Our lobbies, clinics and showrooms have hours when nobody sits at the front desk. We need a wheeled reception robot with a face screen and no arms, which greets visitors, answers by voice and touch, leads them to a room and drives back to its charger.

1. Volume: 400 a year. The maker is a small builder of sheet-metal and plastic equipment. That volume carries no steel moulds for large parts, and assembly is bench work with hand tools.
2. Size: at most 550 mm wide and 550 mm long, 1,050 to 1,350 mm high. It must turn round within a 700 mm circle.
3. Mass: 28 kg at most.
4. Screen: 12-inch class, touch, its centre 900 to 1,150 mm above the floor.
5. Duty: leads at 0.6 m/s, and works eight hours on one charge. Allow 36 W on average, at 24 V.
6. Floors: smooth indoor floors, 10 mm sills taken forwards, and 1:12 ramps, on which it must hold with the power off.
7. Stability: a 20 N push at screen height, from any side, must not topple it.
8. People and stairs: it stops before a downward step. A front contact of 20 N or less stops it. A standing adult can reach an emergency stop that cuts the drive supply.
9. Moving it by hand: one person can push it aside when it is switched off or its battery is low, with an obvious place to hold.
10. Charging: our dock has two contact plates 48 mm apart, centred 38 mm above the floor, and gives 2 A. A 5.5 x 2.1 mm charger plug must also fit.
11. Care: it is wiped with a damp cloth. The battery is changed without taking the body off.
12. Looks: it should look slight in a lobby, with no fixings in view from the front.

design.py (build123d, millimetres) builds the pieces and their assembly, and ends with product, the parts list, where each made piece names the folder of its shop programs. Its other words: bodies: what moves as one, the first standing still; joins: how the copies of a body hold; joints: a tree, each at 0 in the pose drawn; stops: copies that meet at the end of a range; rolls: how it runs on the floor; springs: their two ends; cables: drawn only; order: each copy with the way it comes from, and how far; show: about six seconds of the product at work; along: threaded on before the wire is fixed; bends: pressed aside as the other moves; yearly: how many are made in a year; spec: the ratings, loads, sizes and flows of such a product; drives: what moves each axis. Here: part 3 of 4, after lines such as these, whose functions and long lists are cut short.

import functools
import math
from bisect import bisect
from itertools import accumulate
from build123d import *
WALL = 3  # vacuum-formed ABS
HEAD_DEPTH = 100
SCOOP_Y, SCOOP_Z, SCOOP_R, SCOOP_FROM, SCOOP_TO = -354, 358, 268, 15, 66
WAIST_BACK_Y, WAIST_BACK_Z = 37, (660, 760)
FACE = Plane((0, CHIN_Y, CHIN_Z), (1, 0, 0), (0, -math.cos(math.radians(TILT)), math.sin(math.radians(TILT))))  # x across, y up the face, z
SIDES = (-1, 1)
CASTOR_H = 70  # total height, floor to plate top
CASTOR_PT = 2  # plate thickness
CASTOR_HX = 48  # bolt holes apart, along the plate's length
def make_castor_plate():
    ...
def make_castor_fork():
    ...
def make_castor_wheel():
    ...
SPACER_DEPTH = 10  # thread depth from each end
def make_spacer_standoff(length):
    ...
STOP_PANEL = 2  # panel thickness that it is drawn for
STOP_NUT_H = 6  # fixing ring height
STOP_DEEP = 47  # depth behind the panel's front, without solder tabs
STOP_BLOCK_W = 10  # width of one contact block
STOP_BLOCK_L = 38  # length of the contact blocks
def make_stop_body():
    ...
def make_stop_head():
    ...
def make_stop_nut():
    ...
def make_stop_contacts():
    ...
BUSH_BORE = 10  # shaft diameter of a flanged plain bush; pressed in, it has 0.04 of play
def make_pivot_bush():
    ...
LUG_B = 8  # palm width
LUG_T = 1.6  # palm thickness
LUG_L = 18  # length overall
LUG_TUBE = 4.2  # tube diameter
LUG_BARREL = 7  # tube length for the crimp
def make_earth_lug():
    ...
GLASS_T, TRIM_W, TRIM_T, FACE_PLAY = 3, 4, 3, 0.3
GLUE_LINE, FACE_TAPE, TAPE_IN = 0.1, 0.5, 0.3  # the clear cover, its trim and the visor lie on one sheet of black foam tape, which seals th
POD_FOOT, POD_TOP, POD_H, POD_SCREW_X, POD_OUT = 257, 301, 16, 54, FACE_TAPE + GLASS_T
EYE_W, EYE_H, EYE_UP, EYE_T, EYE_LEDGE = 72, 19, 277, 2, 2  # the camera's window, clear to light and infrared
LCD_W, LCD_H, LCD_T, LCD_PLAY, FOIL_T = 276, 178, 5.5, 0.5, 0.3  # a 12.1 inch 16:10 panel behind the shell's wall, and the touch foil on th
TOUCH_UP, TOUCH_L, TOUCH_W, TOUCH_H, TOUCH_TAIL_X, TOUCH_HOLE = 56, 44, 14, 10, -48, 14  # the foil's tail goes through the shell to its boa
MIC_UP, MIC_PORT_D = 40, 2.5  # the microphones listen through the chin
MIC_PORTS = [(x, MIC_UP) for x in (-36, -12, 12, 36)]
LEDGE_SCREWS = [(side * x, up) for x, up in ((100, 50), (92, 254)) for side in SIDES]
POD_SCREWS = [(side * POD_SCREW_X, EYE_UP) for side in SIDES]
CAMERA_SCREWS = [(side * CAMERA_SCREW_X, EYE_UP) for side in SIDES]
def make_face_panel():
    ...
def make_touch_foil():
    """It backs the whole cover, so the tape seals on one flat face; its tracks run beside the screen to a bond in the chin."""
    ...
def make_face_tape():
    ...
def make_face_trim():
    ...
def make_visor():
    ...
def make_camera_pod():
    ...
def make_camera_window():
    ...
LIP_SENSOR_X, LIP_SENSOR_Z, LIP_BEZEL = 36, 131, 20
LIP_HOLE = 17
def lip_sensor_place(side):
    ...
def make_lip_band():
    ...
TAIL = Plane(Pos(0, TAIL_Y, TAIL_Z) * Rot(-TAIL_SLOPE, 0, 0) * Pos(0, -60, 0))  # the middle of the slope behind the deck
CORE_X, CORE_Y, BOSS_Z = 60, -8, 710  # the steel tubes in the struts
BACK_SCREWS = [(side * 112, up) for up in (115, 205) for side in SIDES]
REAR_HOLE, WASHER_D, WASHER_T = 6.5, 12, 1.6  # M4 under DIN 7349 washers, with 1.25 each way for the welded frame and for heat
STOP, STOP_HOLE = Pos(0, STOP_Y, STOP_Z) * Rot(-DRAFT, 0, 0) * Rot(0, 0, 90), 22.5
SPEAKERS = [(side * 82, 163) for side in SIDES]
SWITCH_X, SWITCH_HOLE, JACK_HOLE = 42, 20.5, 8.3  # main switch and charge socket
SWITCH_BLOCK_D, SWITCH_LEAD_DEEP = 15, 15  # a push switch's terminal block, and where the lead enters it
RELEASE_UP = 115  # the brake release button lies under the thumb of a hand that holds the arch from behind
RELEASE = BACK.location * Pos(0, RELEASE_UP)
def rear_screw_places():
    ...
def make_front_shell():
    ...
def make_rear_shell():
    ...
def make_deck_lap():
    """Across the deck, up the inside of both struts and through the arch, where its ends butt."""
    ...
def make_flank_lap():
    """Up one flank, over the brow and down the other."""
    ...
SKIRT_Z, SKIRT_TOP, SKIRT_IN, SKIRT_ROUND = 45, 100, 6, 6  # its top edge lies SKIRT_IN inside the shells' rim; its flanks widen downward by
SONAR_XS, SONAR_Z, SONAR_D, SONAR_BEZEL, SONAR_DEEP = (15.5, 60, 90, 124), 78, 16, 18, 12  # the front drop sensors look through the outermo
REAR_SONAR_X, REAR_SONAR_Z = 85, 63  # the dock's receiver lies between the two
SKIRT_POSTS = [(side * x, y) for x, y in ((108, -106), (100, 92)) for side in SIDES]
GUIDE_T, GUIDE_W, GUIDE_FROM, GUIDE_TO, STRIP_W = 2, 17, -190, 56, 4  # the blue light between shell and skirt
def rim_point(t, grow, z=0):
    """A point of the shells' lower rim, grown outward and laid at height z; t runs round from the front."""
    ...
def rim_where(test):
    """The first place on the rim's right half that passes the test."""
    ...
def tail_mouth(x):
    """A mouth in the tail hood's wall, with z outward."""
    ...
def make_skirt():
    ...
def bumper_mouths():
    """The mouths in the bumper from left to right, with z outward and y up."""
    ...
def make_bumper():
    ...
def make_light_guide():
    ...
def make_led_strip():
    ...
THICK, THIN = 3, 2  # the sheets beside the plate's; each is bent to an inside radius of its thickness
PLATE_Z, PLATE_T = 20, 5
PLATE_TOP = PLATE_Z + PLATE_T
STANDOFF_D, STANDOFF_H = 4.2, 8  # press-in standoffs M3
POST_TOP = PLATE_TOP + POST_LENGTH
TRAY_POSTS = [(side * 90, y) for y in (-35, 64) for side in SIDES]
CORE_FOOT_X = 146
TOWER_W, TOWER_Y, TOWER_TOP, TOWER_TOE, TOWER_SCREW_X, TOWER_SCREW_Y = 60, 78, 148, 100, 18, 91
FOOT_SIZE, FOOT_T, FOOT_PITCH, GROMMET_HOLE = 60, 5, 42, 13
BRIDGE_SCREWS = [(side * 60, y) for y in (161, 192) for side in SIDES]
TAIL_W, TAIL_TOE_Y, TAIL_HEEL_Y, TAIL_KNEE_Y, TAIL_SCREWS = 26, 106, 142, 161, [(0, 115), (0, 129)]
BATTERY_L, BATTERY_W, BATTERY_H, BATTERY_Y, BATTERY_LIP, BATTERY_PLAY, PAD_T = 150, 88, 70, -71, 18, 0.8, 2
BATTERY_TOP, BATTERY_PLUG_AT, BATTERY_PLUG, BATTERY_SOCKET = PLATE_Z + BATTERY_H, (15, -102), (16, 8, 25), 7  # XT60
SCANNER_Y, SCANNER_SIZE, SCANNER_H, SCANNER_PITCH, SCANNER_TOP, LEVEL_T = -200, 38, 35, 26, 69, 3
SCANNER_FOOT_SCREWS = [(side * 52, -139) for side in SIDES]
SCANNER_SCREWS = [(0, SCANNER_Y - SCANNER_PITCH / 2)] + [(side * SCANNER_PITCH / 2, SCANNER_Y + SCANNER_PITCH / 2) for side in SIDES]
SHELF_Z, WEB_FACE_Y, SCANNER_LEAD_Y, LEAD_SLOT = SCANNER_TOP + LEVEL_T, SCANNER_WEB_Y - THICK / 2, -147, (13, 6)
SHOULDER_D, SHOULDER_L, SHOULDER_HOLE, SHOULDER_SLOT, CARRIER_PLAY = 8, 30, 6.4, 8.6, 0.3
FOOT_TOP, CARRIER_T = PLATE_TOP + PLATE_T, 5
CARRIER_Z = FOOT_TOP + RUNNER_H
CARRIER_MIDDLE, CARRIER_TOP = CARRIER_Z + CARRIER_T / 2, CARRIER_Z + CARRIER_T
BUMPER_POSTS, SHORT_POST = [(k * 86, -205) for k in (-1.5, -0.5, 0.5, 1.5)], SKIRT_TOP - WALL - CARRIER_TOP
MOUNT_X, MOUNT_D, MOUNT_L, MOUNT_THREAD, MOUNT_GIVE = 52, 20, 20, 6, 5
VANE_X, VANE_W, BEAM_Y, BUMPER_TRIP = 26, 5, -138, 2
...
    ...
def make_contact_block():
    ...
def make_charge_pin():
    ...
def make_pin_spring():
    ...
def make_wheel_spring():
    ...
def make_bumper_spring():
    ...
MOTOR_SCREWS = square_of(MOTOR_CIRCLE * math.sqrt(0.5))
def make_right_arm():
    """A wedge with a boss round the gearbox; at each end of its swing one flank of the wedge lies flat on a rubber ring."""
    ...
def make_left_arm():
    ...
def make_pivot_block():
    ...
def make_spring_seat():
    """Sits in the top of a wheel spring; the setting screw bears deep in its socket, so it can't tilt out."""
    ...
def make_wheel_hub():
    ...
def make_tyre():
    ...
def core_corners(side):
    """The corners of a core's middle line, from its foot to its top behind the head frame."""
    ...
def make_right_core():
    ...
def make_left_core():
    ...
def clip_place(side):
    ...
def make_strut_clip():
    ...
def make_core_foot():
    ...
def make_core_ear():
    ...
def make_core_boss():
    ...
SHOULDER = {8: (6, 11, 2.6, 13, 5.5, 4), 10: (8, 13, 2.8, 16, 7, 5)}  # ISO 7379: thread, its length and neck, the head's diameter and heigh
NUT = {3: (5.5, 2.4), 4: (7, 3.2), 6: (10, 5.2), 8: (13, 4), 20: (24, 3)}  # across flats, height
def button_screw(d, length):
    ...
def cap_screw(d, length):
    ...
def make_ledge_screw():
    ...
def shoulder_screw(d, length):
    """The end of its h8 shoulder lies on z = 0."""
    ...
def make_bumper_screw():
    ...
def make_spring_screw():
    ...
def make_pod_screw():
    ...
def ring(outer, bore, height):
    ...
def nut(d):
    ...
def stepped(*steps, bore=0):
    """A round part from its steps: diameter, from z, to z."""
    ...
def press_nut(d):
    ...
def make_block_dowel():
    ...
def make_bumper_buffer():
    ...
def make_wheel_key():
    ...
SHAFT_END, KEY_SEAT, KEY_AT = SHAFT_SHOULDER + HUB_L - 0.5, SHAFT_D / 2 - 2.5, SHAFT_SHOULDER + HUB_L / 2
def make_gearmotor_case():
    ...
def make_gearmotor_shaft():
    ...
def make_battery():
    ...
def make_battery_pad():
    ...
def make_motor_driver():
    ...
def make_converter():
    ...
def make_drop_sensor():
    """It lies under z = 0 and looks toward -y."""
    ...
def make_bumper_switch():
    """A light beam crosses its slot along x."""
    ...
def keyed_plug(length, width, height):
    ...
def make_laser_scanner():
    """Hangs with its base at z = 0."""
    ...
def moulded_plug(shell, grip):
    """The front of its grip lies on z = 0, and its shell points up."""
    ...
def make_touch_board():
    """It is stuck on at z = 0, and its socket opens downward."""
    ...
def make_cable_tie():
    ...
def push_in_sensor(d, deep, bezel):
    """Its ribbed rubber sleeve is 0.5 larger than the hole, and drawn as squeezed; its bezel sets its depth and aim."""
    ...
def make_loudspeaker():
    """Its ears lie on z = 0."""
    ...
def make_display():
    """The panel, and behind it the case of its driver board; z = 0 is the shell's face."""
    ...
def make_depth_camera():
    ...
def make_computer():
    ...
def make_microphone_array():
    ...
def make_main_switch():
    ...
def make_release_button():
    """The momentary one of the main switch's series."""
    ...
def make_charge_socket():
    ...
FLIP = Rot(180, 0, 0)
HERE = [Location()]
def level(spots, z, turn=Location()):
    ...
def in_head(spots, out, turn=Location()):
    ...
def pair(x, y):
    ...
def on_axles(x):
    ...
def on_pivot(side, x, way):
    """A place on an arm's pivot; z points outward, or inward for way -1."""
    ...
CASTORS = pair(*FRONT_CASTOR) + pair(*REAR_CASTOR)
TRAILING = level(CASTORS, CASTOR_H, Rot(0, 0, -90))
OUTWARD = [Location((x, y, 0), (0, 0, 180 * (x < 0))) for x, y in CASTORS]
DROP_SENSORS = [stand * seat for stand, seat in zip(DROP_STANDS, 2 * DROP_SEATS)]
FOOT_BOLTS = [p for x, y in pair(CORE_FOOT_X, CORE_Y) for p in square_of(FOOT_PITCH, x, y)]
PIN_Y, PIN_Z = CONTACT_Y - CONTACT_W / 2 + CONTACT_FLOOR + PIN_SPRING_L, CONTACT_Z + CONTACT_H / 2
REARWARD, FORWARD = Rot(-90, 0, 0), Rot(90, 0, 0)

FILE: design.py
LEFT_MOUTH, *BUMPER_SONARS, RIGHT_MOUTH = bumper_mouths()
MAIN_SWITCH, SOCKET = TAIL.location * Pos(SWITCH_X, 0), TAIL.location * Pos(-SWITCH_X, 0)
BEAMS, WHEEL_SPRINGS = level(pair(VANE_X, BEAM_Y), SHELF_Z, FLIP), pair(ARM_MIDDLE, SPRING_Y)
CASTOR_BOLTS = [p for x, y in CASTORS for p in square_of(CASTOR_HX, x, y)]
CORE_TOPS = [Plane(core_corners(side)[-1], (side, 0, 0), FACE.y_dir).location for side in SIDES]
BOARD_Z, HEAD_FRAME_FRONT = POST_TOP + STANDOFF_H, HEAD_FRAME_OUT + THIN
COMPUTER = FACE.location * Pos(0, COMPUTER_UP, COMPUTER_OUT) * FLIP
PLACES = {
    "Front shell": HERE, "Rear shell": HERE, "Skirt": HERE, "Bumper": HERE, "Lip band": HERE,
    "Deck lap": HERE, "Flank lap": HERE, "Strut clip": [clip_place(side) for side in SIDES],
    "Face tape": [FACE.location], "Touch foil": in_head([(0, 0)], FACE_TAPE), "Touch board": in_head([(0, TOUCH_UP)], -WALL),
    "Face panel": in_head([(0, 0)], FACE_TAPE + FOIL_T), "Face trim": in_head([(0, 0)], FACE_TAPE), "Visor": in_head([(0, 0)], FACE_TAPE), "Display": [FACE.location],
    "Camera pod": in_head([(0, 0)], POD_OUT),
    "Camera window": in_head([(0, EYE_UP)], POD_OUT + POD_H - EYE_T - 0.5),
    "Depth camera": in_head([(0, EYE_UP)], POD_OUT),
    "Pod screw": in_head(POD_SCREWS, -WALL, FLIP),
    "Camera screw": in_head(CAMERA_SCREWS, -WALL, FLIP),
    "Lip sonar": [lip_sensor_place(side) * Pos(0, 0, LIP_BEZEL ** 2 / 8 / SCOOP_R) for side in SIDES],
    "Skirt sonar": BUMPER_SONARS + [tail_mouth(side * REAR_SONAR_X) for side in SIDES], "Dock receiver": [tail_mouth(0)],
    "Light guide": [Pos(0, 0, SKIRT_TOP + GUIDE_T) * Rot(0, 180, 0), Pos(0, 0, SKIRT_TOP)],
    "LED strip": [Pos(0, 0, SKIRT_TOP + GUIDE_T) * Rot(0, 180, 0), Pos(0, 0, SKIRT_TOP)],
    "Skirt washer": level(SKIRT_POSTS, SKIRT_TOP), "Skirt screw": level(SKIRT_POSTS, SKIRT_TOP + WASHER_T),
    "Earth lug": level([EARTH_AT], PLATE_TOP, Rot(0, 0, 90)), "Earth screw": level([EARTH_AT], PLATE_TOP + LUG_T),
    "Deck block": [DECK], "Deck insert": DECK_SCREWS, "Deck screw": [place * Pos(0, 0, THIN) for place in DECK_SCREWS],
    "Chassis plate": [Pos(0, 0, PLATE_Z)],
    "Tower": level(pair(CORE_FOOT_X, 0), 0),
    "Tower screw": level(TOWER_SCREWS, PLATE_TOP + THICK),
    "Cable grommet": level(pair(CORE_FOOT_X, CORE_Y), TOWER_TOP) + [Pos(0, SCANNER_LEAD_Y, SHELF_Z + THICK)],
    "Tower nut": level(sorted(FOOT_BOLTS + WHEEL_SPRINGS), TOWER_TOP - THICK, FLIP),
    "Castor bracket": OUTWARD[:2],
    "Castor bridge": HERE,
    "Bracket screw": level(BRACKET_SCREWS + BRIDGE_SCREWS, FOOT_TOP),
    "Castor plate": TRAILING, "Castor fork": TRAILING, "Castor wheel": TRAILING,
    "Castor screw": level(CASTOR_BOLTS, CASTOR_H - CASTOR_PT, FLIP), "Castor nut": level(CASTOR_BOLTS, CASTOR_H + PLATE_T),
    "Left arm": HERE, "Right arm": HERE,
    "Pivot block": level(pair(PIVOT_X, PIVOT_Y), PLATE_TOP), "Block dowel": level(DOWELS, PLATE_Z), "Block screw": level(BLOCK_SCREWS, PLATE_TOP + BLOCK_H),
    "Pivot bush": [on_pivot(side, PIVOT_X + way * BLOCK_W / 2, way) for side in SIDES for way in SIDES],
    "Pivot pin": [on_pivot(side, ARM_X + PIVOT_SUNK, -1) for side in SIDES],
    "Gearmotor case": on_axles(MOTOR_X), "Gearmotor shaft": on_axles(MOTOR_X),
    "Motor screw": [place * Pos(*p) for place in on_axles(MOTOR_X + ARM_WALL) for p in MOTOR_SCREWS],
    "Wheel key": [place * Pos(KEY_SEAT, 0, KEY_AT) for place in on_axles(MOTOR_X)],
    "Wheel hub": on_axles(HUB_X), "Tyre": on_axles(TRACK / 2),
    "Wheel washer": on_axles(HUB_X + HUB_L), "Wheel screw": on_axles(HUB_X + HUB_L + THIN),
    "Wheel spring": level(WHEEL_SPRINGS, SPRING_Z), "Spring seat": level(WHEEL_SPRINGS, SPRING_TOP + SEAT_T, FLIP),
    "Spring screw": level(WHEEL_SPRINGS, SPRING_TOP + SEAT_T - SEAT_SOCKET + SPRING_SCREW_L), "Spring nut": level(WHEEL_SPRINGS, TOWER_TOP),
    "Buffer ring": [Pos(*p, z) for p in BUFFER_POSTS for z in (PLATE_TOP, BUFFER_TOP - BUFFER_T)],
    "Buffer washer": level(BUFFER_POSTS, BUFFER_TOP), "Buffer screw": level(BUFFER_POSTS, BUFFER_TOP + THIN),
    "Short post": level(BUFFER_POSTS, PLATE_TOP) + level(BUMPER_POSTS, CARRIER_TOP),
    "Short post screw": level(BUFFER_POSTS, PLATE_Z, FLIP) + level(BUMPER_POSTS, CARRIER_Z, FLIP),
    "Post": level(SKIRT_POSTS + TRAY_POSTS, PLATE_TOP) + in_head(BACK_SCREWS, HEAD_FRAME_OUT, FLIP),
    "Post screw": level(SKIRT_POSTS + TRAY_POSTS, PLATE_Z, FLIP) + in_head(BACK_SCREWS, HEAD_FRAME_FRONT),
    "Battery tray": HERE, "Battery strap": HERE,
    "Battery": [Pos(0, BATTERY_Y, PLATE_Z)], "Battery plug": [Pos(*BATTERY_PLUG_AT, BATTERY_TOP - BATTERY_SOCKET)],
    "Battery pad": [Pos(0, BATTERY_Y, BATTERY_TOP)],
    "Strap screw": level(STRAP_SCREWS, PLATE_TOP + THIN), "Hatch screw": level(HATCH_SCREWS, PLATE_Z - THIN, FLIP),
    "Scanner bracket": HERE, "Laser scanner": [Pos(0, SCANNER_Y, SCANNER_TOP)],
    "Levelling washer": level(SCANNER_SCREWS, SCANNER_TOP), "Scanner screw": level(SCANNER_SCREWS, SHELF_Z + THICK),
    "Scanner nut": level(SCANNER_FOOT_SCREWS, PLATE_TOP + THICK),
    "Scanner foot screw": level(SCANNER_FOOT_SCREWS, PLATE_Z, FLIP),
    "Bumper runner": level(RUNNERS, FOOT_TOP), "Bumper pin": level(RUNNERS, FOOT_TOP),
    "Bumper carrier": [Pos(0, 0, CARRIER_Z)], "Bumper screw": level(BUMPER_POSTS[1:3], SKIRT_TOP),
    "Bumper spring": level([(0, WEB_FACE_Y)], CARRIER_MIDDLE, FORWARD), "Web screw": level([(0, WEB_FACE_Y)], CARRIER_MIDDLE, FORWARD),
    "Bumper buffer": level(pair(MOUNT_X, WEB_FACE_Y), CARRIER_MIDDLE, FORWARD), "Mount screw": level(pair(MOUNT_X, WEB_FACE_Y + THICK), CARRIER_MIDDLE, REARWARD),
    "Bumper switch": BEAMS, "Switch screw": [place * Pos(*p, BEAM_FLANGE) for place in BEAMS for p in BEAM_SCREWS],
    "Drop sensor": DROP_SENSORS, "Drop screw": [place * Pos(*p, THIN) for place in DROP_SENSORS for p in DROP_SCREWS],
    "Drop bracket": DROP_STANDS, "Drop foot screw": STAND_SCREWS, "Drop bezel": [LEFT_MOUTH, RIGHT_MOUTH],
    "Motor driver": [Pos(0, DRIVER_Y, PLATE_TOP)], "Driver screw": level(DRIVER_SCREWS, PLATE_TOP + THIN),
    "Board tray": HERE, "Tray screw": level(TRAY_POSTS, POST_TOP + THIN),
    "Board standoff": level(BOARD_SCREWS, POST_TOP),
    "Chassis board": [Pos(*BOARD_AT, BOARD_Z)], "Board screw": level(BOARD_SCREWS, BOARD_Z + BOARD_T),
    "Converter": [Pos(*CONVERTER_AT, POST_TOP + THIN)],
    "Converter nut": level(CONVERTER_SCREWS, POST_TOP, FLIP),
    "Converter screw": level(CONVERTER_SCREWS, POST_TOP + 2 * THIN),
    "Contact block": [Pos(0, CONTACT_Y, CONTACT_Z)], "Contact screw": level(CONTACT_SCREWS, CONTACT_Z + CONTACT_H),
    "Charge pin": level(pair(CONTACT_X, PIN_Y), PIN_Z, REARWARD),
    "Pin spring": level(pair(CONTACT_X, PIN_Y - PIN_SPRING_L), PIN_Z, REARWARD),
    "Pin nut": [Pos(side * CONTACT_X, CONTACT_Y - CONTACT_W / 2 - k * NUT[4][1], PIN_Z) * REARWARD for k in (1, 2) for side in SIDES],
    "Tail bracket": HERE, "Tail screw": level(TAIL_SCREWS, PLATE_TOP + THIN),
    "Tail nut": [TAIL.location * Pos(0, 0, -WALL - THIN) * FLIP],
    "Left core": HERE, "Right core": HERE,
    "Core foot": level(pair(CORE_FOOT_X, CORE_Y), TOWER_TOP),
    "Core ear": in_head(pair(CORE_X, 0), HEAD_FRAME_OUT - THICK),
    "Core boss": level(pair(CORE_X, WAIST_BACK_Y - WALL), BOSS_Z, REARWARD),
    "Core bush": CORE_TOPS, "Cable tie": [place * Pos(0, 0, 1.5) for place in CORE_TOPS],
    "Foot bolt": level(FOOT_BOLTS, TOWER_TOP + FOOT_T),
    "Head frame": in_head([(0, 0)], HEAD_FRAME_OUT),
    "Ear nut": in_head(EAR_SCREWS, HEAD_FRAME_FRONT), "Ear screw": in_head(EAR_SCREWS, HEAD_FRAME_OUT - THICK, FLIP),
    "Face spacer": in_head(LEDGE_SCREWS, HEAD_FRAME_FRONT),
    "Spacer screw": in_head(LEDGE_SCREWS, HEAD_FRAME_OUT, FLIP), "Ledge screw": in_head(LEDGE_SCREWS, 0),
    "Display screw": in_head(VESA, HEAD_FRAME_OUT, FLIP),
    "Head standoff": in_head(COMPUTER_SCREWS, HEAD_FRAME_FRONT, FLIP),
    "Computer": [COMPUTER], "Head board screw": in_head(COMPUTER_SCREWS, COMPUTER_OUT - BOARD_T, FLIP),
    "Video plug": in_head([(VIDEO_X, SCREEN_LEAD_UP)], HEAD_FRAME_FRONT) + [COMPUTER * VIDEO_PORT], "Display plug": in_head([(DC_X, SCREEN_LEAD_UP)], HEAD_FRAME_FRONT),
    "USB plug": in_head([(0, EYE_UP)], POD_OUT) + in_head([(0, TOUCH_UP)], -WALL - TOUCH_H),
    "Microphone standoff": in_head(MIC_SCREWS, HEAD_FRAME_OUT), "Microphone screw": in_head(MIC_SCREWS, MIC_OUT),
    "Microphone array": in_head([(0, MIC_UP)], MIC_OUT), "Microphone gasket": in_head(MIC_PORTS, MIC_OUT),
    "Loudspeaker": in_head(SPEAKERS, SPEAKER_OUT, FLIP), "Speaker gasket": in_head(SPEAKERS, SPEAKER_FACE, FLIP),
    "Speaker spacer": in_head(SPEAKER_SCREWS, HEAD_FRAME_OUT, FLIP),
    "Speaker screw": in_head(SPEAKER_SCREWS, HEAD_FRAME_FRONT) + in_head(SPEAKER_SCREWS, SPEAKER_OUT - SPEAKER_EAR, FLIP),
    "Stop plug": in_head([(-CORE_X, STOP_PLUG_UP)], HEAD_FRAME_OUT, FLIP * Rot(0, 0, 90)),
    "Stop body": [STOP], "Stop head": [STOP], "Stop contacts": [STOP], "Stop nut": [STOP * Pos(0, 0, STOP_PANEL - WALL)],
    "Main switch": [MAIN_SWITCH], "Switch nut": [MAIN_SWITCH * Pos(0, 0, -WALL) * FLIP],
    "Release button": [RELEASE], "Release nut": [RELEASE * Pos(0, 0, -WALL) * FLIP],
    "Charge socket": [SOCKET], "Socket nut": [SOCKET * Pos(0, 0, -WALL) * FLIP],
    "Rear washer": rear_screw_places(), "Rear screw": [place * Pos(0, 0, WASHER_T) for place in rear_screw_places()],
}


def placed(name, piece):
    return [place * piece for place in PLACES[name]]


if __name__ == "__main__":
    assembly = Compound(children=[
        *placed("Front shell", make_front_shell()),  # Front shell
        *placed("Rear shell", make_rear_shell()),  # Rear shell
        *placed("Skirt", make_skirt()),  # Skirt
        *placed("Bumper", make_bumper()),  # Bumper
        *placed("Deck lap", make_deck_lap()),  # Deck lap
        *placed("Flank lap", make_flank_lap()),  # Flank lap
        *placed("Strut clip", make_strut_clip()),  # Strut clip
        *placed("Lip band", make_lip_band()),  # Lip band
        *placed("Face tape", make_face_tape()),  # Face tape
        *placed("Touch foil", make_touch_foil()),  # Touch foil
        *placed("Touch board", make_touch_board()),  # Touch board
        *placed("Face panel", make_face_panel()),  # Face panel
        *placed("Face trim", make_face_trim()),  # Face trim
        *placed("Visor", make_visor()),  # Visor
        *placed("Display", make_display()),  # Display
        *placed("Camera pod", make_camera_pod()),  # Camera pod
        *placed("Camera window", make_camera_window()),  # Camera window
        *placed("Depth camera", make_depth_camera()),  # Depth camera
        *placed("Pod screw", make_pod_screw()),  # Pod screw
        *placed("Camera screw", button_screw(3, 12)),  # Camera screw
        *placed("Lip sonar", push_in_sensor(LIP_HOLE, SONAR_DEEP, LIP_BEZEL)),  # Lip sonar
        *placed("Skirt sonar", push_in_sensor(SONAR_D, SONAR_DEEP, SONAR_BEZEL)),  # Skirt sonar
        *placed("Dock receiver", push_in_sensor(SONAR_D, SONAR_DEEP, SONAR_BEZEL)),  # Dock receiver
        *placed("Light guide", make_light_guide()),  # Light guide
        *placed("LED strip", make_led_strip()),  # LED strip
        *placed("Skirt washer", ring(WASHER_D, 4.3, WASHER_T)),  # Skirt washer
        *placed("Skirt screw", button_screw(4, 12)),  # Skirt screw
        *placed("Earth lug", make_earth_lug()),  # Earth lug
        *placed("Earth screw", button_screw(4, 6)),  # Earth screw
        *placed("Deck block", make_deck_block()),  # Deck block
        *placed("Deck insert", stepped((INSERT_D, -6, 0), bore=4)),  # Deck insert
        *placed("Deck screw", button_screw(4, 8)),  # Deck screw
        *placed("Chassis plate", make_chassis_plate()),  # Chassis plate
        *placed("Tower", make_tower()),  # Tower
        *placed("Tower screw", button_screw(5, 8)),  # Tower screw
        *placed("Cable grommet", stepped((16, -THICK - 1.5, -THICK), (GROMMET_HOLE, -THICK, 0), (16, 0, 1.5), bore=10.5)),  # Cable grommet

        *placed("Tower nut", press_nut(6)),  # Tower nut
        *placed("Castor bracket", make_castor_bracket()),  # Castor bracket
        *placed("Castor bridge", make_castor_bridge()),  # Castor bridge
        *placed("Bracket screw", button_screw(5, 10)),  # Bracket screw
        *placed("Castor plate", make_castor_plate()),  # Castor plate
        *placed("Castor fork", make_castor_fork()),  # Castor fork
        *placed("Castor wheel", make_castor_wheel()),  # Castor wheel
        *placed("Castor screw", button_screw(6, 12)),  # Castor screw
        *placed("Castor nut", press_nut(6)),  # Castor nut
        *placed("Left arm", make_left_arm()),  # Left arm
        *placed("Right arm", make_right_arm()),  # Right arm
        *placed("Pivot block", make_pivot_block()),  # Pivot block
        *placed("Block dowel", make_block_dowel()),  # Block dowel
        *placed("Block screw", cap_screw(5, 30)),  # Block screw
        *placed("Pivot bush", make_pivot_bush()),  # Pivot bush
        *placed("Pivot pin", shoulder_screw(BUSH_BORE, PIVOT_L)),  # Pivot pin
        *placed("Gearmotor case", make_gearmotor_case()),  # Gearmotor case
        *placed("Gearmotor shaft", make_gearmotor_shaft()),  # Gearmotor shaft
        *placed("Motor screw", button_screw(5, 12)),  # Motor screw
        *placed("Wheel key", make_wheel_key()),  # Wheel key
        *placed("Wheel hub", make_wheel_hub()),  # Wheel hub
        *placed("Tyre", make_tyre()),  # Tyre
        *placed("Wheel washer", ring(20, 5.3, THIN)),  # Wheel washer
        *placed("Wheel screw", button_screw(5, 12)),  # Wheel screw
        *placed("Spring seat", make_spring_seat()),  # Spring seat
        *placed("Wheel spring", make_wheel_spring()),  # Wheel spring
        *placed("Spring screw", make_spring_screw()),  # Spring screw
        *placed("Spring nut", nut(6)),  # Spring nut
        *placed("Buffer ring", ring(BUFFER_D, BUFFER_BORE, BUFFER_T)),  # Buffer ring
        *placed("Buffer washer", ring(BUFFER_D, 4.3, THIN)),  # Buffer washer
        *placed("Buffer screw", button_screw(4, 12)),  # Buffer screw
        *placed("Short post", make_short_post()),  # Short post
        *placed("Short post screw", button_screw(4, 12)),  # Short post screw
        *placed("Post", make_post()),  # Post
        *placed("Post screw", button_screw(4, 12)),  # Post screw
        *placed("Battery tray", make_battery_tray()),  # Battery tray
        *placed("Battery strap", make_battery_strap()),  # Battery strap
        *placed("Battery", make_battery()),  # Battery
        *placed("Battery pad", make_battery_pad()),  # Battery pad
        *placed("Battery plug", keyed_plug(*BATTERY_PLUG)),  # Battery plug
        *placed("Strap screw", button_screw(4, 6)),  # Strap screw
        *placed("Hatch screw", button_screw(4, 8)),  # Hatch screw
        *placed("Scanner bracket", make_scanner_bracket()),  # Scanner bracket
        *placed("Laser scanner", make_laser_scanner()),  # Laser scanner
        *placed("Levelling washer", ring(8, 2.7, LEVEL_T)),  # Levelling washer
        *placed("Scanner screw", cap_screw(2.5, 10)),  # Scanner screw
        *placed("Scanner nut", press_nut(4)),  # Scanner nut
        *placed("Scanner foot screw", button_screw(4, 10)),  # Scanner foot screw
        *placed("Bumper runner", make_bumper_runner()),  # Bumper runner
        *placed("Bumper carrier", make_bumper_carrier()),  # Bumper carrier
        *placed("Bumper screw", make_bumper_screw()),  # Bumper screw
        *placed("Bumper buffer", make_bumper_buffer()),  # Bumper buffer
        *placed("Mount screw", button_screw(6, 8)),  # Mount screw
        *placed("Web screw", cap_screw(4, 5)),  # Web screw
        *placed("Bumper spring", make_bumper_spring()),  # Bumper spring
        *placed("Bumper pin", shoulder_screw(SHOULDER_D, SHOULDER_L)),  # Bumper pin
        *placed("Bumper switch", make_bumper_switch()),  # Bumper switch
        *placed("Switch screw", button_screw(3, 6)),  # Switch screw
        *placed("Drop sensor", make_drop_sensor()),  # Drop sensor
        *placed("Drop screw", button_screw(3, 8)),  # Drop screw
        *placed("Drop bracket", make_drop_bracket()),  # Drop bracket
        *placed("Drop foot screw", button_screw(3, 6)),  # Drop foot screw
        *placed("Drop bezel", stepped((SONAR_D, -WALL - 1, 0), (SONAR_BEZEL, 0, 1.2), bore=SONAR_D - 2)),  # Drop bezel
        *placed("Motor driver", make_motor_driver()),  # Motor driver
        *placed("Driver screw", button_screw(3, 6)),  # Driver screw
        *placed("Board tray", make_board_tray()),  # Board tray
        *placed("Tray screw", button_screw(4, 10)),  # Tray screw
        *placed("Board standoff", ring(STANDOFF_D, 3, STANDOFF_H)),  # Board standoff
        *placed("Chassis board", make_chassis_board()),  # Chassis board
        *placed("Board screw", button_screw(3, 6)),  # Board screw
        *placed("Converter", make_converter()),  # Converter
        *placed("Converter nut", press_nut(3)),  # Converter nut
        *placed("Converter screw", button_screw(3, 6)),  # Converter screw
        *placed("Contact block", make_contact_block()),  # Contact block
        *placed("Contact screw", button_screw(4, 20)),  # Contact screw
        *placed("Charge pin", make_charge_pin()),  # Charge pin
        *placed("Pin spring", make_pin_spring()),  # Pin spring
        *placed("Pin nut", nut(4)),  # Pin nut
        *placed("Tail bracket", make_tail_bracket()),  # Tail bracket
        *placed("Tail screw", button_screw(4, 8)),  # Tail screw
        *placed("Tail nut", press_nut(4)),  # Tail nut
        *placed("Left core", make_left_core()),  # Left core
        *placed("Right core", make_right_core()),  # Right core
        *placed("Core foot", make_core_foot()),  # Core foot
        *placed("Core ear", make_core_ear()),  # Core ear
        *placed("Core boss", make_core_boss()),  # Core boss
        *placed("Core bush", stepped((CORE_D - 2 * CORE_WALL, -8, 0), (CORE_D - 1, 0, 1.5), bore=10.5)),  # Core bush
        *placed("Cable tie", make_cable_tie()),  # Cable tie
        *placed("Foot bolt", cap_screw(6, 12)),  # Foot bolt
        *placed("Head frame", make_head_frame()),  # Head frame
        *placed("Ear nut", press_nut(5)),  # Ear nut
        *placed("Ear screw", button_screw(5, 8)),  # Ear screw
        *placed("Face spacer", make_spacer_standoff(FACE_SPACER_L)),  # Face spacer
        *placed("Spacer screw", button_screw(3, 8)),  # Spacer screw
        *placed("Ledge screw", make_ledge_screw()),  # Ledge screw
        *placed("Display screw", button_screw(4, 8)),  # Display screw
        *placed("Head standoff", ring(STANDOFF_D, 3, STANDOFF_H)),  # Head standoff
        *placed("Computer", make_computer()),  # Computer
        *placed("Head board screw", button_screw(3, 6)),  # Head board screw
        *placed("Video plug", moulded_plug(*HDMI)),  # Video plug
        *placed("Display plug", stepped((DC_D, 0, DC_L), (DC_GRIP_D, -DC_GRIP_L, 0))),  # Display plug
        *placed("USB plug", moulded_plug(*USB_C)),  # USB plug
        *placed("Microphone standoff", ring(STANDOFF_D, 3, MIC_STANDOFF_H)),  # Microphone standoff
        *placed("Microphone screw", button_screw(3, 6)),  # Microphone screw
        *placed("Microphone array", make_microphone_array()),  # Microphone array
        *placed("Microphone gasket", ring(10, 5, -WALL - MIC_OUT)),  # Microphone gasket
        *placed("Loudspeaker", make_loudspeaker()),  # Loudspeaker
        *placed("Speaker gasket", ring(44, 38, SPEAKER_GAP)),  # Speaker gasket
        *placed("Speaker spacer", make_spacer_standoff(SPEAKER_SPACER_L)),  # Speaker spacer
        *placed("Speaker screw", button_screw(3, 8)),  # Speaker screw
        *placed("Stop plug", keyed_plug(STOP_PLUG_L, STOP_PLUG_W, STOP_PLUG_W)),  # Stop plug
        *placed("Stop body", make_stop_body()),  # Stop body
        *placed("Stop head", make_stop_head()),  # Stop head
        *placed("Stop contacts", make_stop_contacts()),  # Stop contacts
        *placed("Stop nut", make_stop_nut()),  # Stop nut
        *placed("Main switch", make_main_switch()),  # Main switch
        *placed("Switch nut", nut(20)),  # Switch nut
        *placed("Release button", make_release_button()),  # Release button
        *placed("Release nut", nut(20)),  # Release nut
        *placed("Charge socket", make_charge_socket()),  # Charge socket
        *placed("Socket nut", nut(8)),  # Socket nut
        *placed("Rear washer", ring(WASHER_D, 4.3, WASHER_T)),  # Rear washer
        *placed("Rear screw", button_screw(4, 12)),  # Rear screw
    ])


# ---------------------------------------------------------------- The product
def every(*names):
    return [f"{name}-{k + 1}" for name in names for k in range(len(PLACES[name]))]


def share(k, *names, of=2):
    """The k-th share of the copies of each piece: 0 is the left side."""
    return [copy for name in names for n in [len(PLACES[name]) // of] for copy in every(name)[k * n:k * n + n]]


def made(name, material, finish, **more):
    return {name: {"folder": name.lower().replace(" ", "_"), "material": material, "finish": finish, **more}}


def unit(name, sold_as, material, finish, grams, **more):
    return {name: {"bought": sold_as, "material": material, "finish": finish, "grams": grams, **more}}


def threads(d, spots, low, high, male=False, pitch=None):
    return [{"male": male, "d": d, "pitch": pitch or PITCH[d], "from": [*p, low], "to": [*p, high]} for p in spots]


def shoulder_thread(d):
    m, thread, neck = SHOULDER[d][:3]
    return threads(m, [(0, 0)], -thread, -neck, True)


def put(copies, way=(0, 0, 1), travel=40):
    return {"put": copies, "from": list(way), "travel": travel}


def square_on(copies, travel):
    """Each copy comes along its own z, from that far."""
    places = [PLACES[name][int(k) - 1] for name, k in (copy.rsplit("-", 1) for copy in copies)]
    return [put([copy], Plane(place).z_dir * math.copysign(1, travel), abs(travel)) for copy, place in zip(copies, places)]


def group(name, first, *steps):
    return {"group": name, "steps": [{"put": first}, *steps]}


def cable(d, finish, *corners, on="frame", to=None, carried=1):
    """A cable along corners, each bent to a little over three diameters; its last points may ride on another body."""
    corners = [Vector(*c) for c in corners]
    ways = [(b - a).normalized() for a, b in zip(corners, corners[1:])]
    way = [(corners[0], ways[0])]
    for corner, before, after in zip(corners[1:], ways, ways[1:]):
        reach = 3.3 * d * math.tan(math.radians(before.get_angle(after)) / 2)
        way += [(corner - before * reach, before), (corner + after * reach, after)]
    way.append((corners[-1], ways[-1]))
    bodies = [on] * (len(way) - carried) + [to or on] * carried
    return {"d": d, "finish": finish, "through": [[body, [round(v, 2) for v in p], [round(v, 3) for v in w]] for body, (p, w) in zip(bodies, way)]}


def head(x, up, out):
    return FACE.from_local_coords((x, up, out))


def from_plug(name, z, aside=0):
    """Straight up through a plug of the chassis board; the lead bends only above it (JST PH 8 high, XH 9.8, VH 16.5)."""
    x, y = BOARD_AT[0] + PLUGS[name][0] + aside, BOARD_AT[1] + PLUGS[name][1]
    return (x, y, BOARD_Z + BOARD_T), (x, y, z)


def from_edge(name, y):
    """Level, out of an XT60 plug at the board's edge."""
    x, z = BOARD_AT[0] + PLUGS[name][0], BOARD_Z + BOARD_T + 4
    return (x, BOARD_AT[1] + PLUGS[name][1], z), (x, y, z)


def over_the_battery(name, lane, z):
    """From a plug, past the deck block and forward over the battery."""
    start, top = from_plug(name, z)
    return start, top, *[(lane, TRAY_FROM, z)] * (abs(top[0]) < DECK_BLOCK_L / 2), (lane, BATTERY_Y - BATTERY_W / 2, z)


def drop_lead(k, name, *between, **ends):
    """From a plug down through the skirt's opening, and along under its top to the back of a drop sensor."""
    back = [(DROP_SENSORS[k] * Pos(0, DROP_H / 2 + clear, -DROP_T / 2)).position for clear in (10, 0)]
    return cable(2.5, GREY, *from_plug(name, between[0][2]), *[(SIDES[k % 2] * x, y, z) for x, y, z in between], *back, **ends)


def up_the_core(side, z, aside=0):
    return [Vector(*p) + Vector(0, aside, 0) for p in ((side * CORE_FOOT_X, CORE_Y, z), *core_corners(side)[1:-1])]


def sonar_back(place, aside=0, up=0, clear=0):
    return (place * Pos(aside, up, -SONAR_DEEP - clear)).position


def sonar_links():
    """The bus from each sonar of the bumper to its neighbour."""
    return [cable(1.5, GREY, sonar_back(a, 3, 3), sonar_back(a, 3, 3, 6), sonar_back(b, -3, 3, 6), sonar_back(b, -3, 3), on="bumper") for a, b in zip(BUMPER_SONARS, BUMPER_SONARS[1:])]


def light_lead(side, name):
    end = rim_point(rim_where(lambda t: rim_point(t, 0).Y > -92), -GUIDE_W - FACE_PLAY - STRIP_W, SKIRT_TOP + GUIDE_T / 2)
    return cable(2, BLACK, *from_plug(name, 126), (side * 110, -40, 126), (side * 112, end.Y, 110), (side * 165, end.Y, 104), (side * end.X, end.Y, end.Z))


RED, BLACK, GREY, YELLOW = "red rubber", "black rubber", "grey rubber", "yellow rubber"
UP, DOWN, FORE, AFT = (0, 0, 1), (0, 0, -1), (0, -1, 0), (0, 1, 0)
OUT, IN = tuple(FACE.z_dir), tuple(-FACE.z_dir)
HANDS = ("left", "right")
STEEL, ALUMINIUM, SHEET_ALUMINIUM = "mild steel S235", "aluminium 6061-T6", "aluminium 5052-H32"
GEARMOTOR = "brushless planetary gear motor 52 mm, 24 V 60 W, 25:1, 120 rpm, 3.6 N m, Hall sensors, encoder and spring-applied brake 0.2 N m"
CASTOR = "swivel castor, top plate 60 x 60, 50 x 20 rubber, 40 kg"
STOP_BUTTON = "emergency stop button 22 mm, 30 mm head, twist release, 2 NC"
LAP = "self-adhesive sealing T-profile 20 x 1.5, TPE 90 Shore A, off the roll"
WASHER = "heavy washer DIN 7349 M4, 4.3 x 12 x 1.6, zinc steel"
SWITCH = "latching push switch 20 mm, 24 V 15 A, with nut"
RELEASE_BUTTON = "momentary push switch 20 mm, 1 NO + 1 NC, break before make, 30 V DC 3 A, with nut"
STANDARD = {
    **{name: f"ISO7380 {size}" for size, names in {
        "M3x6": ["Driver screw", "Board screw", "Head board screw", "Microphone screw", "Converter screw", "Switch screw", "Drop foot screw"],
        "M3x8": ["Spacer screw", "Speaker screw", "Drop screw"], "M3x12": ["Camera screw"],
        "M4x6": ["Earth screw", "Strap screw"], "M4x8": ["Hatch screw", "Deck screw", "Display screw", "Tail screw"],
        "M4x10": ["Scanner foot screw", "Tray screw"], "M4x12": ["Post screw", "Short post screw", "Buffer screw", "Skirt screw", "Rear screw"],
        "M4x20": ["Contact screw"], "M5x8": ["Tower screw", "Ear screw"], "M5x10": ["Bracket screw"],
        "M5x12": ["Motor screw", "Wheel screw"], "M6x8": ["Mount screw"], "M6x12": ["Castor screw"]}.items() for name in names},
    "Foot bolt": "ISO4762 M6x12", "Block screw": "ISO4762 M5x30", "Web screw": "ISO4762 M4x5",
    "Scanner screw": "ISO4762 M2.5x10", "Ledge screw": "ISO10642 M3x10",  # both with a nylon patch, DIN 267-28, and fitted dry: thread-locker cracks PC and ABS
    "Spring screw": f"ISO4017 M6x{SPRING_SCREW_L}", "Spring nut": "ISO4032 M6", "Block dowel": f"ISO2338 {DOWEL_D}x{DOWEL_L}",
    "Pod screw": "TAPPING 2.9x13", "Tower nut": "CLINCH M6", "Castor nut": "CLINCH M6", "Scanner nut": "CLINCH M4",
    "Tail nut": "CLINCH M4", "Converter nut": "CLINCH M3", "Ear nut": "CLINCH M5", "Board standoff": "STANDOFF M3x8",
    "Head standoff": "STANDOFF M3x8", "Microphone standoff": "STANDOFF M3x16", "Deck insert": "INSERT M4x6", "Pin nut": "ISO4032 M4",
    "Socket nut": "ISO4035 M8x1", "Charge socket": "JACK 5.5x2.1",
}


def drive_steps(k):
    """The drive drops onto its dowels. The tower goes on over the slack spring, which its screw then loads."""
    side, hand = SIDES[k], HANDS[k]
    outside, inside = (side, 0, 0), (-side, 0, 0)
    rings = share(k, "Buffer ring")
    return [
        group(f"{hand} wheel", share(k, "Wheel hub"), put(share(k, "Tyre"), outside)),
        group(f"{hand} pivot", share(k, "Pivot block"), *square_on(share(k, "Pivot bush"), 15), put(share(k, "Block dowel"), DOWN, 15)),
        group(f"{hand} drive", [f"{hand.title()} arm-1"], put([f"@{hand} pivot"], inside, 15), put(share(k, "Pivot pin"), inside, 60),
              put(share(k, "Gearmotor case", "Gearmotor shaft"), inside, 55), put(share(k, "Motor screw"), outside, 15),
              put(share(k, "Wheel key"), UP, 10), put([f"@{hand} wheel"], outside), put(share(k, "Wheel washer"), outside, 15), put(share(k, "Wheel screw"), outside, 25)),
        put([f"Short post-{k + 1}"]), put([f"Short post screw-{k + 1}"], DOWN, 15), put(rings[:1]), put([f"@{hand} drive"], UP, 80), put(share(k, "Block screw")),
        put(rings[1:], UP, 10), put(share(k, "Buffer washer"), UP, 10), put(share(k, "Buffer screw"), UP, 15),
        put(share(k, "Wheel spring"), UP, 15), put(share(k, "Spring seat"), UP, 15),
        group(f"{hand} tower", share(k, "Tower"), put(share(k, "Tower nut"), DOWN, 10), put(share(k, "Cable grommet"), UP, 10)),
        put([f"@{hand} tower"], UP, 130), put(share(k, "Tower screw"), UP, 15),
        group(f"{hand} setting screw", share(k, "Spring screw"), put(share(k, "Spring nut"), DOWN, SPRING_SCREW_L)), put([f"@{hand} setting screw"], UP, SPRING_SCREW_L)]


def castor_steps(k):
    return [put(share(k, "Castor nut", of=4), UP, 10), put(share(k, "Castor plate", "Castor fork", "Castor wheel", of=4), DOWN, 20), put(share(k, "Castor screw", of=4), DOWN, 12)]


def drop_steps(k):
    return [group(f"drop sensor {k + 1}", share(k, "Drop bracket", of=4), *square_on(share(k, "Drop sensor", of=4), -5), *square_on(share(k, "Drop screw", of=4), 12)),
            put([f"@drop sensor {k + 1}"], UP, 15), put(share(k, "Drop foot screw", of=4), UP, 15)]


def core_steps(k):
    hand = HANDS[k]
    return [group(f"{hand} core", [f"{hand.title()} core-1"], put(share(k, "Core foot"), DOWN, 15), put(share(k, "Core ear"), OUT, 15), put(share(k, "Core boss"), AFT, 15)),
            put([f"@{hand} core"], UP, 30), put(share(k, "Foot bolt"), UP, 20),
            put(share(k, "Core bush"), FACE.y_dir, 15), put(share(k, "Cable tie"), FACE.y_dir, 10)]  # once the harness is pulled through


def joined(pieces, to, how):
    """Each of the copies to one piece, or each share of them to its own."""
    return [[copy, to[k * len(to) // len(pieces)], how] for k, copy in enumerate(pieces)]


# Supply rails, all fused on the chassis board
#   24 V for the drives, 7.6 A rated and 19 A for a second: battery (30 A), 25 A fuse, two 30 A relays in series, motor driver; XT60 plugs, 2.5 mm2.
#   24 V for the rest, 3 A: battery, 5 A fuse, main switch. It feeds the converter, the regulators and, through a 1 A fuse, the stop loop with the brakes.
#   24 V for the brake release, 0.4 A: from behind the 5 A fuse and ahead of the main switch, through a 1 A fuse of its own.
#   12 V, 5 A: converter; computer and display, and the lights through a 0.5 A fuse.  5 V, 1 A and 3.3 V: regulators on the board; sensors and controller.
#   Charging, 2 A: the pins and the socket, through a diode each and a 3 A fuse. The controller reads both, and won't drive with a cord in.
# What each part hangs on
#   Left and right motor, with Hall sensors and encoder: one channel of the motor driver each, by a 5 mm cable with a loop for the arm's swing.
#   Their spring brakes, 24 V 5 W: a plug each on the board, by a 3 mm cable, fed through the stop button and a transistor. Stopped, switched off or flat,
#     each holds 5 N m at its wheel, where a 1:12 ramp asks 0.6.
#   Release button: on the stop button's cable, which has five cores. While it is held, one contact opens the stop loop, so the drives are dead, and the other
#     feeds both brakes past main switch, stop button and controller, so the robot can be pushed. Let go, the brakes fall in. The controller won't drive while that feed is live.
#     The robot shuts down with a fifth of its charge left; a pack that has since cut itself off is woken by the charger in the socket.
#   Motor driver: supply from the relays, commands and odometry over a serial line from the board.
#   Stop button: each contact in series with one relay's coil, by a cable in the left core. One of them also charges the driver through a resistor
#     before the relays close; the controller reads both coils and both contacts, and won't start on a welded one.
#   Sonars (three buses), drop sensors, bumper switches, laser scanner, dock receiver, lights: a plug each on the board; each serial line has its own UART.
#   Computer: supply up the right core, data up the left one. Display, touch board, camera, microphones and loudspeakers hang on the computer.
#   The serial leads of driver and computer end in 3-way JST XH plugs (RX, TX, ground), the 5 V sensors' leads in JST PH: neither fits the other's socket.
#   The battery's minus is bonded to the chassis plate at one point. The chassis board is varnished. There is no fan.
#   The leads of the two buttons, main switch and socket lie in loops: they are plugged in with the rear shell 150 off. The battery's lets it drop clear of the plate.
#   The small plugs, and the cores within each cable, are not drawn
# Within 0.5 m of anything the sonars slow it to 0.15 m/s, from which it stops within the bumper's travel.
GAP_Y, CORE_OUT, PORT_OUT = -142, HEAD_FRAME_OUT - THICK - CORE_D / 2, COMPUTER_OUT - PORT_H  # cables drop in front of the battery
DRIVER_BACK, PLUG_OUT, BRAKE_X = DRIVER_Y + DRIVER_W / 2, HEAD_FRAME_OUT - STOP_PLUG_W / 2, MOTOR_X - GEARBOX_L - MOTOR_L - BRAKE_L / 2
RELEASE_OUT = SWITCH_LEAD_DEEP - HEAD_DEPTH
TAIL_SONARS = [(place * Pos(-side * SONAR_D / 2, 0, -8)).position for side, place in zip(SIDES, PLACES["Skirt sonar"][-2:])]
CABLES = [
    cable(6, RED, *from_edge("battery", -162), (BATTERY_PLUG_AT[0], -162, 129), (*BATTERY_PLUG_AT, 131), (*BATTERY_PLUG_AT, BATTERY_TOP - BATTERY_SOCKET + BATTERY_PLUG[2])),
    cable(6, RED, *from_edge("driver supply", 104), (-8, 104, 38), (-8, DRIVER_BACK, 38)),
    cable(4, RED, *from_plug("main switch", 138), (-75, 86, 136), (80, 86, 136), (80, 116, 134), (-20, 116, 132), (-20, 144, 128), (SWITCH_X, 144, 122), (MAIN_SWITCH * Pos(0, -SWITCH_BLOCK_D / 2, -SWITCH_LEAD_DEEP)).position),
    cable(3.5, RED, *from_plug("charge socket", 138), (-62, 94, 126), (62, 94, 122), (62, 128, 116), (-SWITCH_X, 128, 116), (SOCKET * Pos(0, -3.25, -11)).position),
    cable(3.5, GREY, *from_plug("driver signals", 128), (7, 104, 128), (7, 104, 38), (7, DRIVER_BACK, 38)),
    *[cable(5, BLACK, (side * 32, DRIVER_BACK, 38), (side * 32, 104, 38), (side * 72, 104, AXLE_Z), (side * 72, MOTOR_SIZE / 2, AXLE_Z), to=f"{hand} arm") for side, hand in zip(SIDES, HANDS)],
    *[cable(3, BLACK, *from_plug(f"{hand} brake", 139), (side * BRAKE_X, 78, 139), (side * BRAKE_X, 78, AXLE_Z), (side * BRAKE_X, MOTOR_SIZE / 2, AXLE_Z), to=f"{hand} arm") for side, hand in zip(SIDES, HANDS)],
    cable(4, RED, *from_plug("converter", 138), (68, 74, 138), (68, 74, 110), (68, CONVERTER_AT[1] + CONVERTER_PITCH / 2 - 5, 110)),
    *[cable(2.5, finish, *from_plug("charge pins", 132, side * 2), (side * 17, 76, 132), (side * 17, 112, 108), (side * 17, 112, 46),
            (side * CONTACT_X, 160, PIN_Z + 4), (side * CONTACT_X, PIN_Y - PIN_STEM_L, PIN_Z), to=f"{hand} charge pin") for side, hand, finish in zip(SIDES, HANDS, (BLACK, RED))],
    *[cable(2, GREY, *from_plug("rear sonars", 123, side), (side * 19, 78, 120), (side * 19, 78, 86), (side * 19, end.Y, end.Z), end) for side, end in zip(SIDES, TAIL_SONARS)],
    cable(2, GREY, *from_plug("dock receiver", 124), (26, 78, 124), (26, 78, 78), (26, 180, 64), sonar_back(tail_mouth(0), clear=16), sonar_back(tail_mouth(0))),
    *[drop_lead(k, f"front {hand} drop", (92, -70, 124), (94, -86, 84), (88, -150, 84), to="bumper", carried=3) for k, hand in enumerate(HANDS)],
    *[drop_lead(k + 2, f"rear {hand} drop", (50, 78, 125), (50, 78, 80), (34, 180, 60)) for k, hand in enumerate(HANDS)],
    cable(2.5, BLACK, *from_plug("earth", 132), (EARTH_AT[0], 78, 132), (EARTH_AT[0], 78, PLATE_TOP + LUG_TUBE / 2), (EARTH_AT[0], EARTH_AT[1] + LUG_L - LUG_B / 2 - LUG_BARREL, PLATE_TOP + LUG_TUBE / 2)),
    *[cable(2, GREY, *over_the_battery(f"{hand} bumper", side * 42, 122), (side * VANE_X, BEAM_Y, 122), (side * VANE_X, BEAM_Y, SHELF_Z)) for side, hand in zip(SIDES, HANDS)],
    cable(3, GREY, *over_the_battery("scanner", -50, 127), (0, SCANNER_LEAD_Y, 127), (0, SCANNER_LEAD_Y, 64), (0, SCANNER_Y + SCANNER_SIZE / 2, 64)),
    cable(2, GREY, *over_the_battery("bumper sonars", 56, 126)[:-1], (56, GAP_Y, 126), (56, GAP_Y, 86), (78, -165, 82), (78, -190, 78),
          sonar_back(BUMPER_SONARS[4], 0, -3, 22), sonar_back(BUMPER_SONARS[4], 0, -3), to="bumper", carried=3),
    *sonar_links(),
    cable(2.5, GREY, *from_plug("lip sonars", 137), (-LIP_SENSOR_X, -125, 136), (PLACES["Lip sonar"][0] * Pos(0, LIP_HOLE / 2, -9)).position),
    cable(2, GREY, *[(place * Pos(-side * LIP_HOLE / 2, 0, -9)).position for side, place in zip(SIDES, PLACES["Lip sonar"])]),
    *[light_lead(side, f"{hand} light") for side, hand in zip(SIDES, HANDS)],
    cable(5, RED, *from_plug("head supply", 143), *up_the_core(1, 126), head(CORE_X, 125, CORE_OUT), head(COMPUTER_X, 125, CORE_OUT)),
    cable(5, GREY, *from_plug("head data", 136), *up_the_core(-1, 128, -2), head(-CORE_X, 125, CORE_OUT + 2), head(-COMPUTER_X, 125, CORE_OUT + 2)),
    cable(3.5, YELLOW, *from_plug("stop button", 127), *up_the_core(-1, 124, 3), head(-CORE_X, 135, CORE_OUT - 3), head(-CORE_X, 155, PLUG_OUT), head(-CORE_X, STOP_PLUG_UP - STOP_PLUG_L / 2, PLUG_OUT)),
    cable(3.5, YELLOW, head(-CORE_X, STOP_PLUG_UP + STOP_PLUG_L / 2, PLUG_OUT), head(-CORE_X, 212, PLUG_OUT), head(-48, 212, -74), head(-48, 65, -78), head(0, 65, RELEASE_OUT),
          head(0, RELEASE_UP - SWITCH_BLOCK_D / 2, RELEASE_OUT)),
    cable(3, YELLOW, head(-SWITCH_BLOCK_D / 2, RELEASE_UP, RELEASE_OUT), head(-26, RELEASE_UP, RELEASE_OUT), head(-26, 255, -68),
          *[(STOP * Pos(-STOP_BLOCK_W / 2, y, 8 - STOP_DEEP)).position for y in (30, STOP_BLOCK_L / 2 - 6)]),
    cable(5, BLACK, head(-VIDEO_X, COMPUTER_TOP + HDMI[1][2], PORT_OUT), head(-VIDEO_X, 224, PORT_OUT), head(0, 224, -75), head(VIDEO_X, SCREEN_LEAD_UP, -75), head(VIDEO_X, SCREEN_LEAD_UP, HEAD_FRAME_FRONT - HDMI[1][2])),
    cable(3, RED, head(COMPUTER_X, 160, PORT_OUT), head(DC_X, 160, PORT_OUT), head(DC_X, 160, -65), head(DC_X, SCREEN_LEAD_UP, -65), head(DC_X, SCREEN_LEAD_UP, HEAD_FRAME_FRONT - DC_GRIP_L)),

    cable(4, BLACK, head(31, COMPUTER_TOP, PORT_OUT), head(31, 232, PORT_OUT), head(0, 255, PORT_OUT), head(0, EYE_UP, PORT_OUT), head(0, EYE_UP, POD_OUT - USB_C[1][2])),
    cable(2.5, BLACK, head(-14, COMPUTER_FOOT, -43), head(-14, TOUCH_UP, -43), head(0, MIC_UP, -43), head(0, MIC_UP, MIC_OUT - BOARD_T - 3)),
    cable(4, BLACK, head(14, COMPUTER_FOOT, PORT_OUT), head(14, 92, PORT_OUT), head(0, TOUCH_UP, -62), head(0, TOUCH_UP, -WALL - TOUCH_H - USB_C[1][2])),
    cable(0.2, "orange plastic", head(-TOUCH_L / 2, TOUCH_UP, -WALL - 2), head(TOUCH_TAIL_X, TOUCH_UP, -WALL - 2), head(TOUCH_TAIL_X, TOUCH_UP, FACE_TAPE)),
    *[cable(2.5, BLACK, head(side * COMPUTER_X, 150, -42), head(x, 150, -52), head(x, 150, SPEAKER_FACE + SPEAKER_H)) for side, (x, _) in zip(SIDES, SPEAKERS)],
]

product = {
    "name": "Reception robot with face screen",
    "yearly": 400,
    "pieces": {
        **made("Front shell", "ABS", "white paint"), **made("Rear shell", "ABS", "white paint"), **made("Skirt", "ABS", "black plastic"),
        **made("Lip band", "ABS", "#b9babd plastic"), **made("Face panel", "acrylic", "clear"), **made("Face trim", "acrylic", "#c4c5c8 plastic"),
        **made("Visor", "ABS", "black plastic"), **made("Camera pod", "ABS", "black plastic"), **made("Camera window", "acrylic", "clear"),
        **made("Light guide", "acrylic", "#4a3cff plastic"), **made("Deck block", "ABS", "white plastic"), **made("Face tape", "foam", "black foam"),
        **made("Bumper", "ABS", "black plastic"), **made("Strut clip", "ABS", "white plastic"),
        **{k: v for name in ("Chassis plate", "Tower", "Castor bracket", "Castor bridge", "Tail bracket", "Battery tray", "Battery strap", "Scanner bracket",
                             "Left core", "Right core", "Core foot", "Core ear", "Core boss") for k, v in made(name, STEEL, "black paint").items()},
        **made("Drop bracket", STEEL, "zinc steel"), **made("Bumper carrier", ALUMINIUM, "aluminium"), **made("Bumper runner", "acetal (POM)", "black plastic"),
        **made("Board tray", SHEET_ALUMINIUM, "aluminium"), **made("Head frame", ALUMINIUM, "aluminium"),
        **{k: v for name in ("Post", "Short post", "Left arm", "Right arm", "Pivot block", "Wheel hub") for k, v in made(name, ALUMINIUM, "aluminium").items()},
        **made("Tyre", "rubber NR", "black rubber"), **made("Spring seat", "acetal (POM)", "white plastic"),
        **made("Wheel spring", "spring steel", "zinc steel"), **made("Bumper spring", "spring steel", "zinc steel"), **made("Pin spring", "stainless steel 304", "stainless steel"),
        **made("Contact block", "acetal (POM)", "black plastic"), **made("Charge pin", "brass C360", "nickel", threads=threads(4, [(0, 0)], -PIN_STEM_L, PIN_THREAD - PIN_STEM_L, True)),
        **made("Chassis board", "FR4", "green"),
        **{name: {"bought": size} for name, size in STANDARD.items()},
        **unit("Gearmotor case", GEARMOTOR, "steel", "dark grey paint", 1390, threads=threads(5, MOTOR_SCREWS, -10, 0)),
        **unit("Gearmotor shaft", GEARMOTOR, "steel", "steel", 55, threads=threads(5, [(0, 0)], SHAFT_END - 13, SHAFT_END)),
        **unit("Castor plate", CASTOR, "zinc steel", "zinc steel", 86), **unit("Castor fork", CASTOR, "zinc steel", "zinc steel", 93), **unit("Castor wheel", CASTOR, "rubber", "grey", 33),
        **unit("Pivot bush", "flanged plain bush 10 x 12 x 10, flange 18, plastic", "filled pa6 with solid lubricant", "dark grey plastic", 0.71),
        **unit("Pivot pin", "shoulder screw 10 x 40, M8, ISO 7379, 12.9", "alloy steel 12.9", "blackened steel", 38.9, threads=shoulder_thread(BUSH_BORE)),
        **unit("Wheel key", "parallel key DIN 6885 A 4 x 4 x 16", "steel C45", "steel", 2),
        **unit("Wheel washer", "shaft end washer 5.3 x 20 x 2", "steel", "zinc steel", 4.5),
        **unit("Buffer ring", "rubber washer for a 10 mm shaft, 9.7 x 20 x 3", "rubber", "black rubber", 0.8),
        **unit("Buffer washer", "shaft end washer 4.3 x 20 x 2", "steel", "zinc steel", 4.7),
        **unit("Deck lap", f"{LAP}, 1.8 m", "TPE", "grey rubber", 43), **unit("Flank lap", f"{LAP}, 2.5 m", "TPE", "grey rubber", 85),
        **unit("Skirt washer", WASHER, "steel", "zinc steel", 1.2), **unit("Rear washer", WASHER, "steel", "zinc steel", 1.2),
        **unit("Face spacer", "hexagon standoff M3 x 20, female-female, 5.5 across flats, brass", "brass", "brass", 3.52, threads=threads(3, [(0, 0)], 0, 20)),
        **unit("Battery", "lithium-ion battery pack 24 V 15 Ah, 30 A, with protection board, thermistor and XT60 socket", "pvc", "blue plastic", 2100),
        **unit("Battery plug", "XT60 plug, 30 A", "pa6", "yellow plastic", 4),
        **unit("Stop plug", "5-pole latching in-line plug and socket, in a self-adhesive holder", "pa6", "black plastic", 4),
        **unit("Cable grommet", "rubber grommet, 10.5 bore, for a 13 hole in 3 mm sheet", "rubber", "black rubber", 0.6, flexible=True),
        **unit("Battery pad", "self-adhesive foam tape 20 x 3", "foam", "black foam", 1),
        **unit("Motor driver", "dual brushless motor driver 24 V, 2 x 10 A peak, with braking resistors", "aluminium", "black paint", 280),
        **unit("Converter", "DC-DC converter 24 V to 12 V 5 A", "aluminium", "aluminium", 110),
        **unit("Laser scanner", "laser scanner 360 degrees, 12 m, 5 V 1 W", "pc", "black plastic", 45, threads=threads(2.5, [(x, y - SCANNER_Y) for x, y in SCANNER_SCREWS], -6, 0)),
        **unit("Levelling washer", "self-adhesive rubber washer 2.7 x 8 x 3.5", "rubber", "black rubber", 0.2),
        **unit("Drop sensor", "infrared time-of-flight drop sensor 5 V, 3 degree beam, 100 Hz, open collector", "abs", "black plastic", 2, threads=threads(3, DROP_SCREWS, -DROP_T, 0)),
        **unit("Drop bezel", "open push-in bush, 14 bore, for a 16 hole", "pa6", "#38383c plastic", 0.4),
        **unit("Bumper switch", "slotted optical sensor 5 V, 10 mm slot, open collector", "pc", "black plastic", 2.5),
        **unit("Bumper buffer", "rubber buffer mount 20 x 20 M6, two tapped holes", "rubber", "black rubber", 17.2, flexible=True, threads=threads(6, [(0, 0)], 0, MOUNT_THREAD)),
        **unit("Bumper screw", "flanged button head screw ISO 7380-2 M4 x 10", "steel", "blackened steel", 1.5, threads=threads(4, [(0, 0)], -10, 0, True)),
        **unit("Bumper pin", "shoulder screw 8 x 30, M6, ISO 7379, 12.9", "alloy steel 12.9", "blackened steel", 19, threads=shoulder_thread(SHOULDER_D)),
        **unit("Earth lug", "bare ring terminal 2.5 mm2, M4", "copper, tinned", "tin", 1.2),
        **unit("Core bush", "push-in cable bush, 10.5 bore, for a 17 hole", "pa6", "black plastic", 1.5), **unit("Cable tie", "nylon cable tie 2.5 wide, closed round a 9.5 bundle", "pa6", "white plastic", 0.2),
        **unit("Touch foil", "self-adhesive capacitive touch foil 12.1 inch, ordered cut to the cover's outline, with its chip on a tail 12 wide", "pet", "clear", 28),
        **unit("Touch board", "USB board of the touch foil, 5 V, with a USB-C socket, self-adhesive", "FR4", "green", 4),
        **unit("USB plug", "USB-C end of a ready-made 4 mm data lead", "pvc", "black plastic", 3.3),
        **unit("Video plug", "HDMI plug, type A, moulded on a 5 mm cable", "pvc", "black plastic", 9),
        **unit("Display plug", "DC plug 5.5 x 2.1, moulded on a 3 mm cable", "pvc", "black plastic", 5),
        **unit("Skirt sonar", "ultrasonic range sensor 16 mm in a push-in rubber sleeve, 5 V, serial bus", "abs", "#38383c plastic", 5),
        **unit("Dock receiver", "infrared beacon sensor with two eyes, 16 mm in a push-in rubber sleeve, 5 V", "abs", "#38383c plastic", 4),
        **unit("Lip sonar", "ultrasonic range sensor 20 mm in a push-in rubber sleeve, 5 V, serial bus", "abs", "black plastic", 8),
        **unit("LED strip", "self-adhesive side-emitting LED strip, blue, 12 V 1 W", "silicone", "white plastic", 4),
        **unit("Display", "LCD panel 12.1 inch, 1280 x 800, 276 x 178, with cased driver board, 12 V 7 W, VESA 75", "glass", "#23262e plastic", 900, threads=threads(4, VESA, HEAD_FRAME_FRONT, HEAD_FRAME_FRONT + 8)),
        **unit("Depth camera", "depth camera module, USB 5 V 2 W", "aluminium", "black plastic", 40, threads=threads(3, [(x, 0) for x, _ in CAMERA_SCREWS], 0, 6)),
        **unit("Computer", "single-board computer 12 V 8 W with heat sink, amplifier and antennas", "aluminium", "aluminium", 260),
        **unit("Microphone array", "microphone array board, USB 5 V", "FR4", "green", 8),
        **unit("Microphone gasket", "self-adhesive foam ring 10 x 5 x 6", "foam", "black foam", 0.03),
        **unit("Loudspeaker", "loudspeaker in a closed box 100 x 45 x 21, 8 ohm, 5 W, with lead and plug", "abs", "black plastic", 75),
        **unit("Speaker gasket", "self-adhesive foam ring 44 x 38 x 6", "foam", "black foam", 0.2),
        **unit("Speaker spacer", "hexagon standoff M3 x 50, female-female, 5.5 across flats, brass", "brass", "brass", 10.2,
               threads=threads(3, [(0, 0)], 0, SPACER_DEPTH) + threads(3, [(0, 0)], SPEAKER_SPACER_L - SPACER_DEPTH, SPEAKER_SPACER_L)),
        **unit("Stop body", STOP_BUTTON, "pa6", "yellow plastic", 14, threads=threads(22, [(0, 0)], -13, -0.5, True, 1.5)),
        **unit("Stop head", STOP_BUTTON, "pa6", "red plastic", 9), **unit("Stop contacts", STOP_BUTTON, "pa6", "grey plastic", 28),
        **unit("Stop nut", STOP_BUTTON, "pa6", "grey plastic", 4, threads=threads(22, [(0, 0)], -STOP_PANEL - STOP_NUT_H, -STOP_PANEL, False, 1.5)),
        **unit("Main switch", SWITCH, "stainless steel", "stainless steel", 22, threads=threads(20, [(0, 0)], -10, 0, True, 1)),
        **unit("Switch nut", SWITCH, "brass", "nickel", 4, threads=threads(20, [(0, 0)], 0, NUT[20][1], False, 1)),
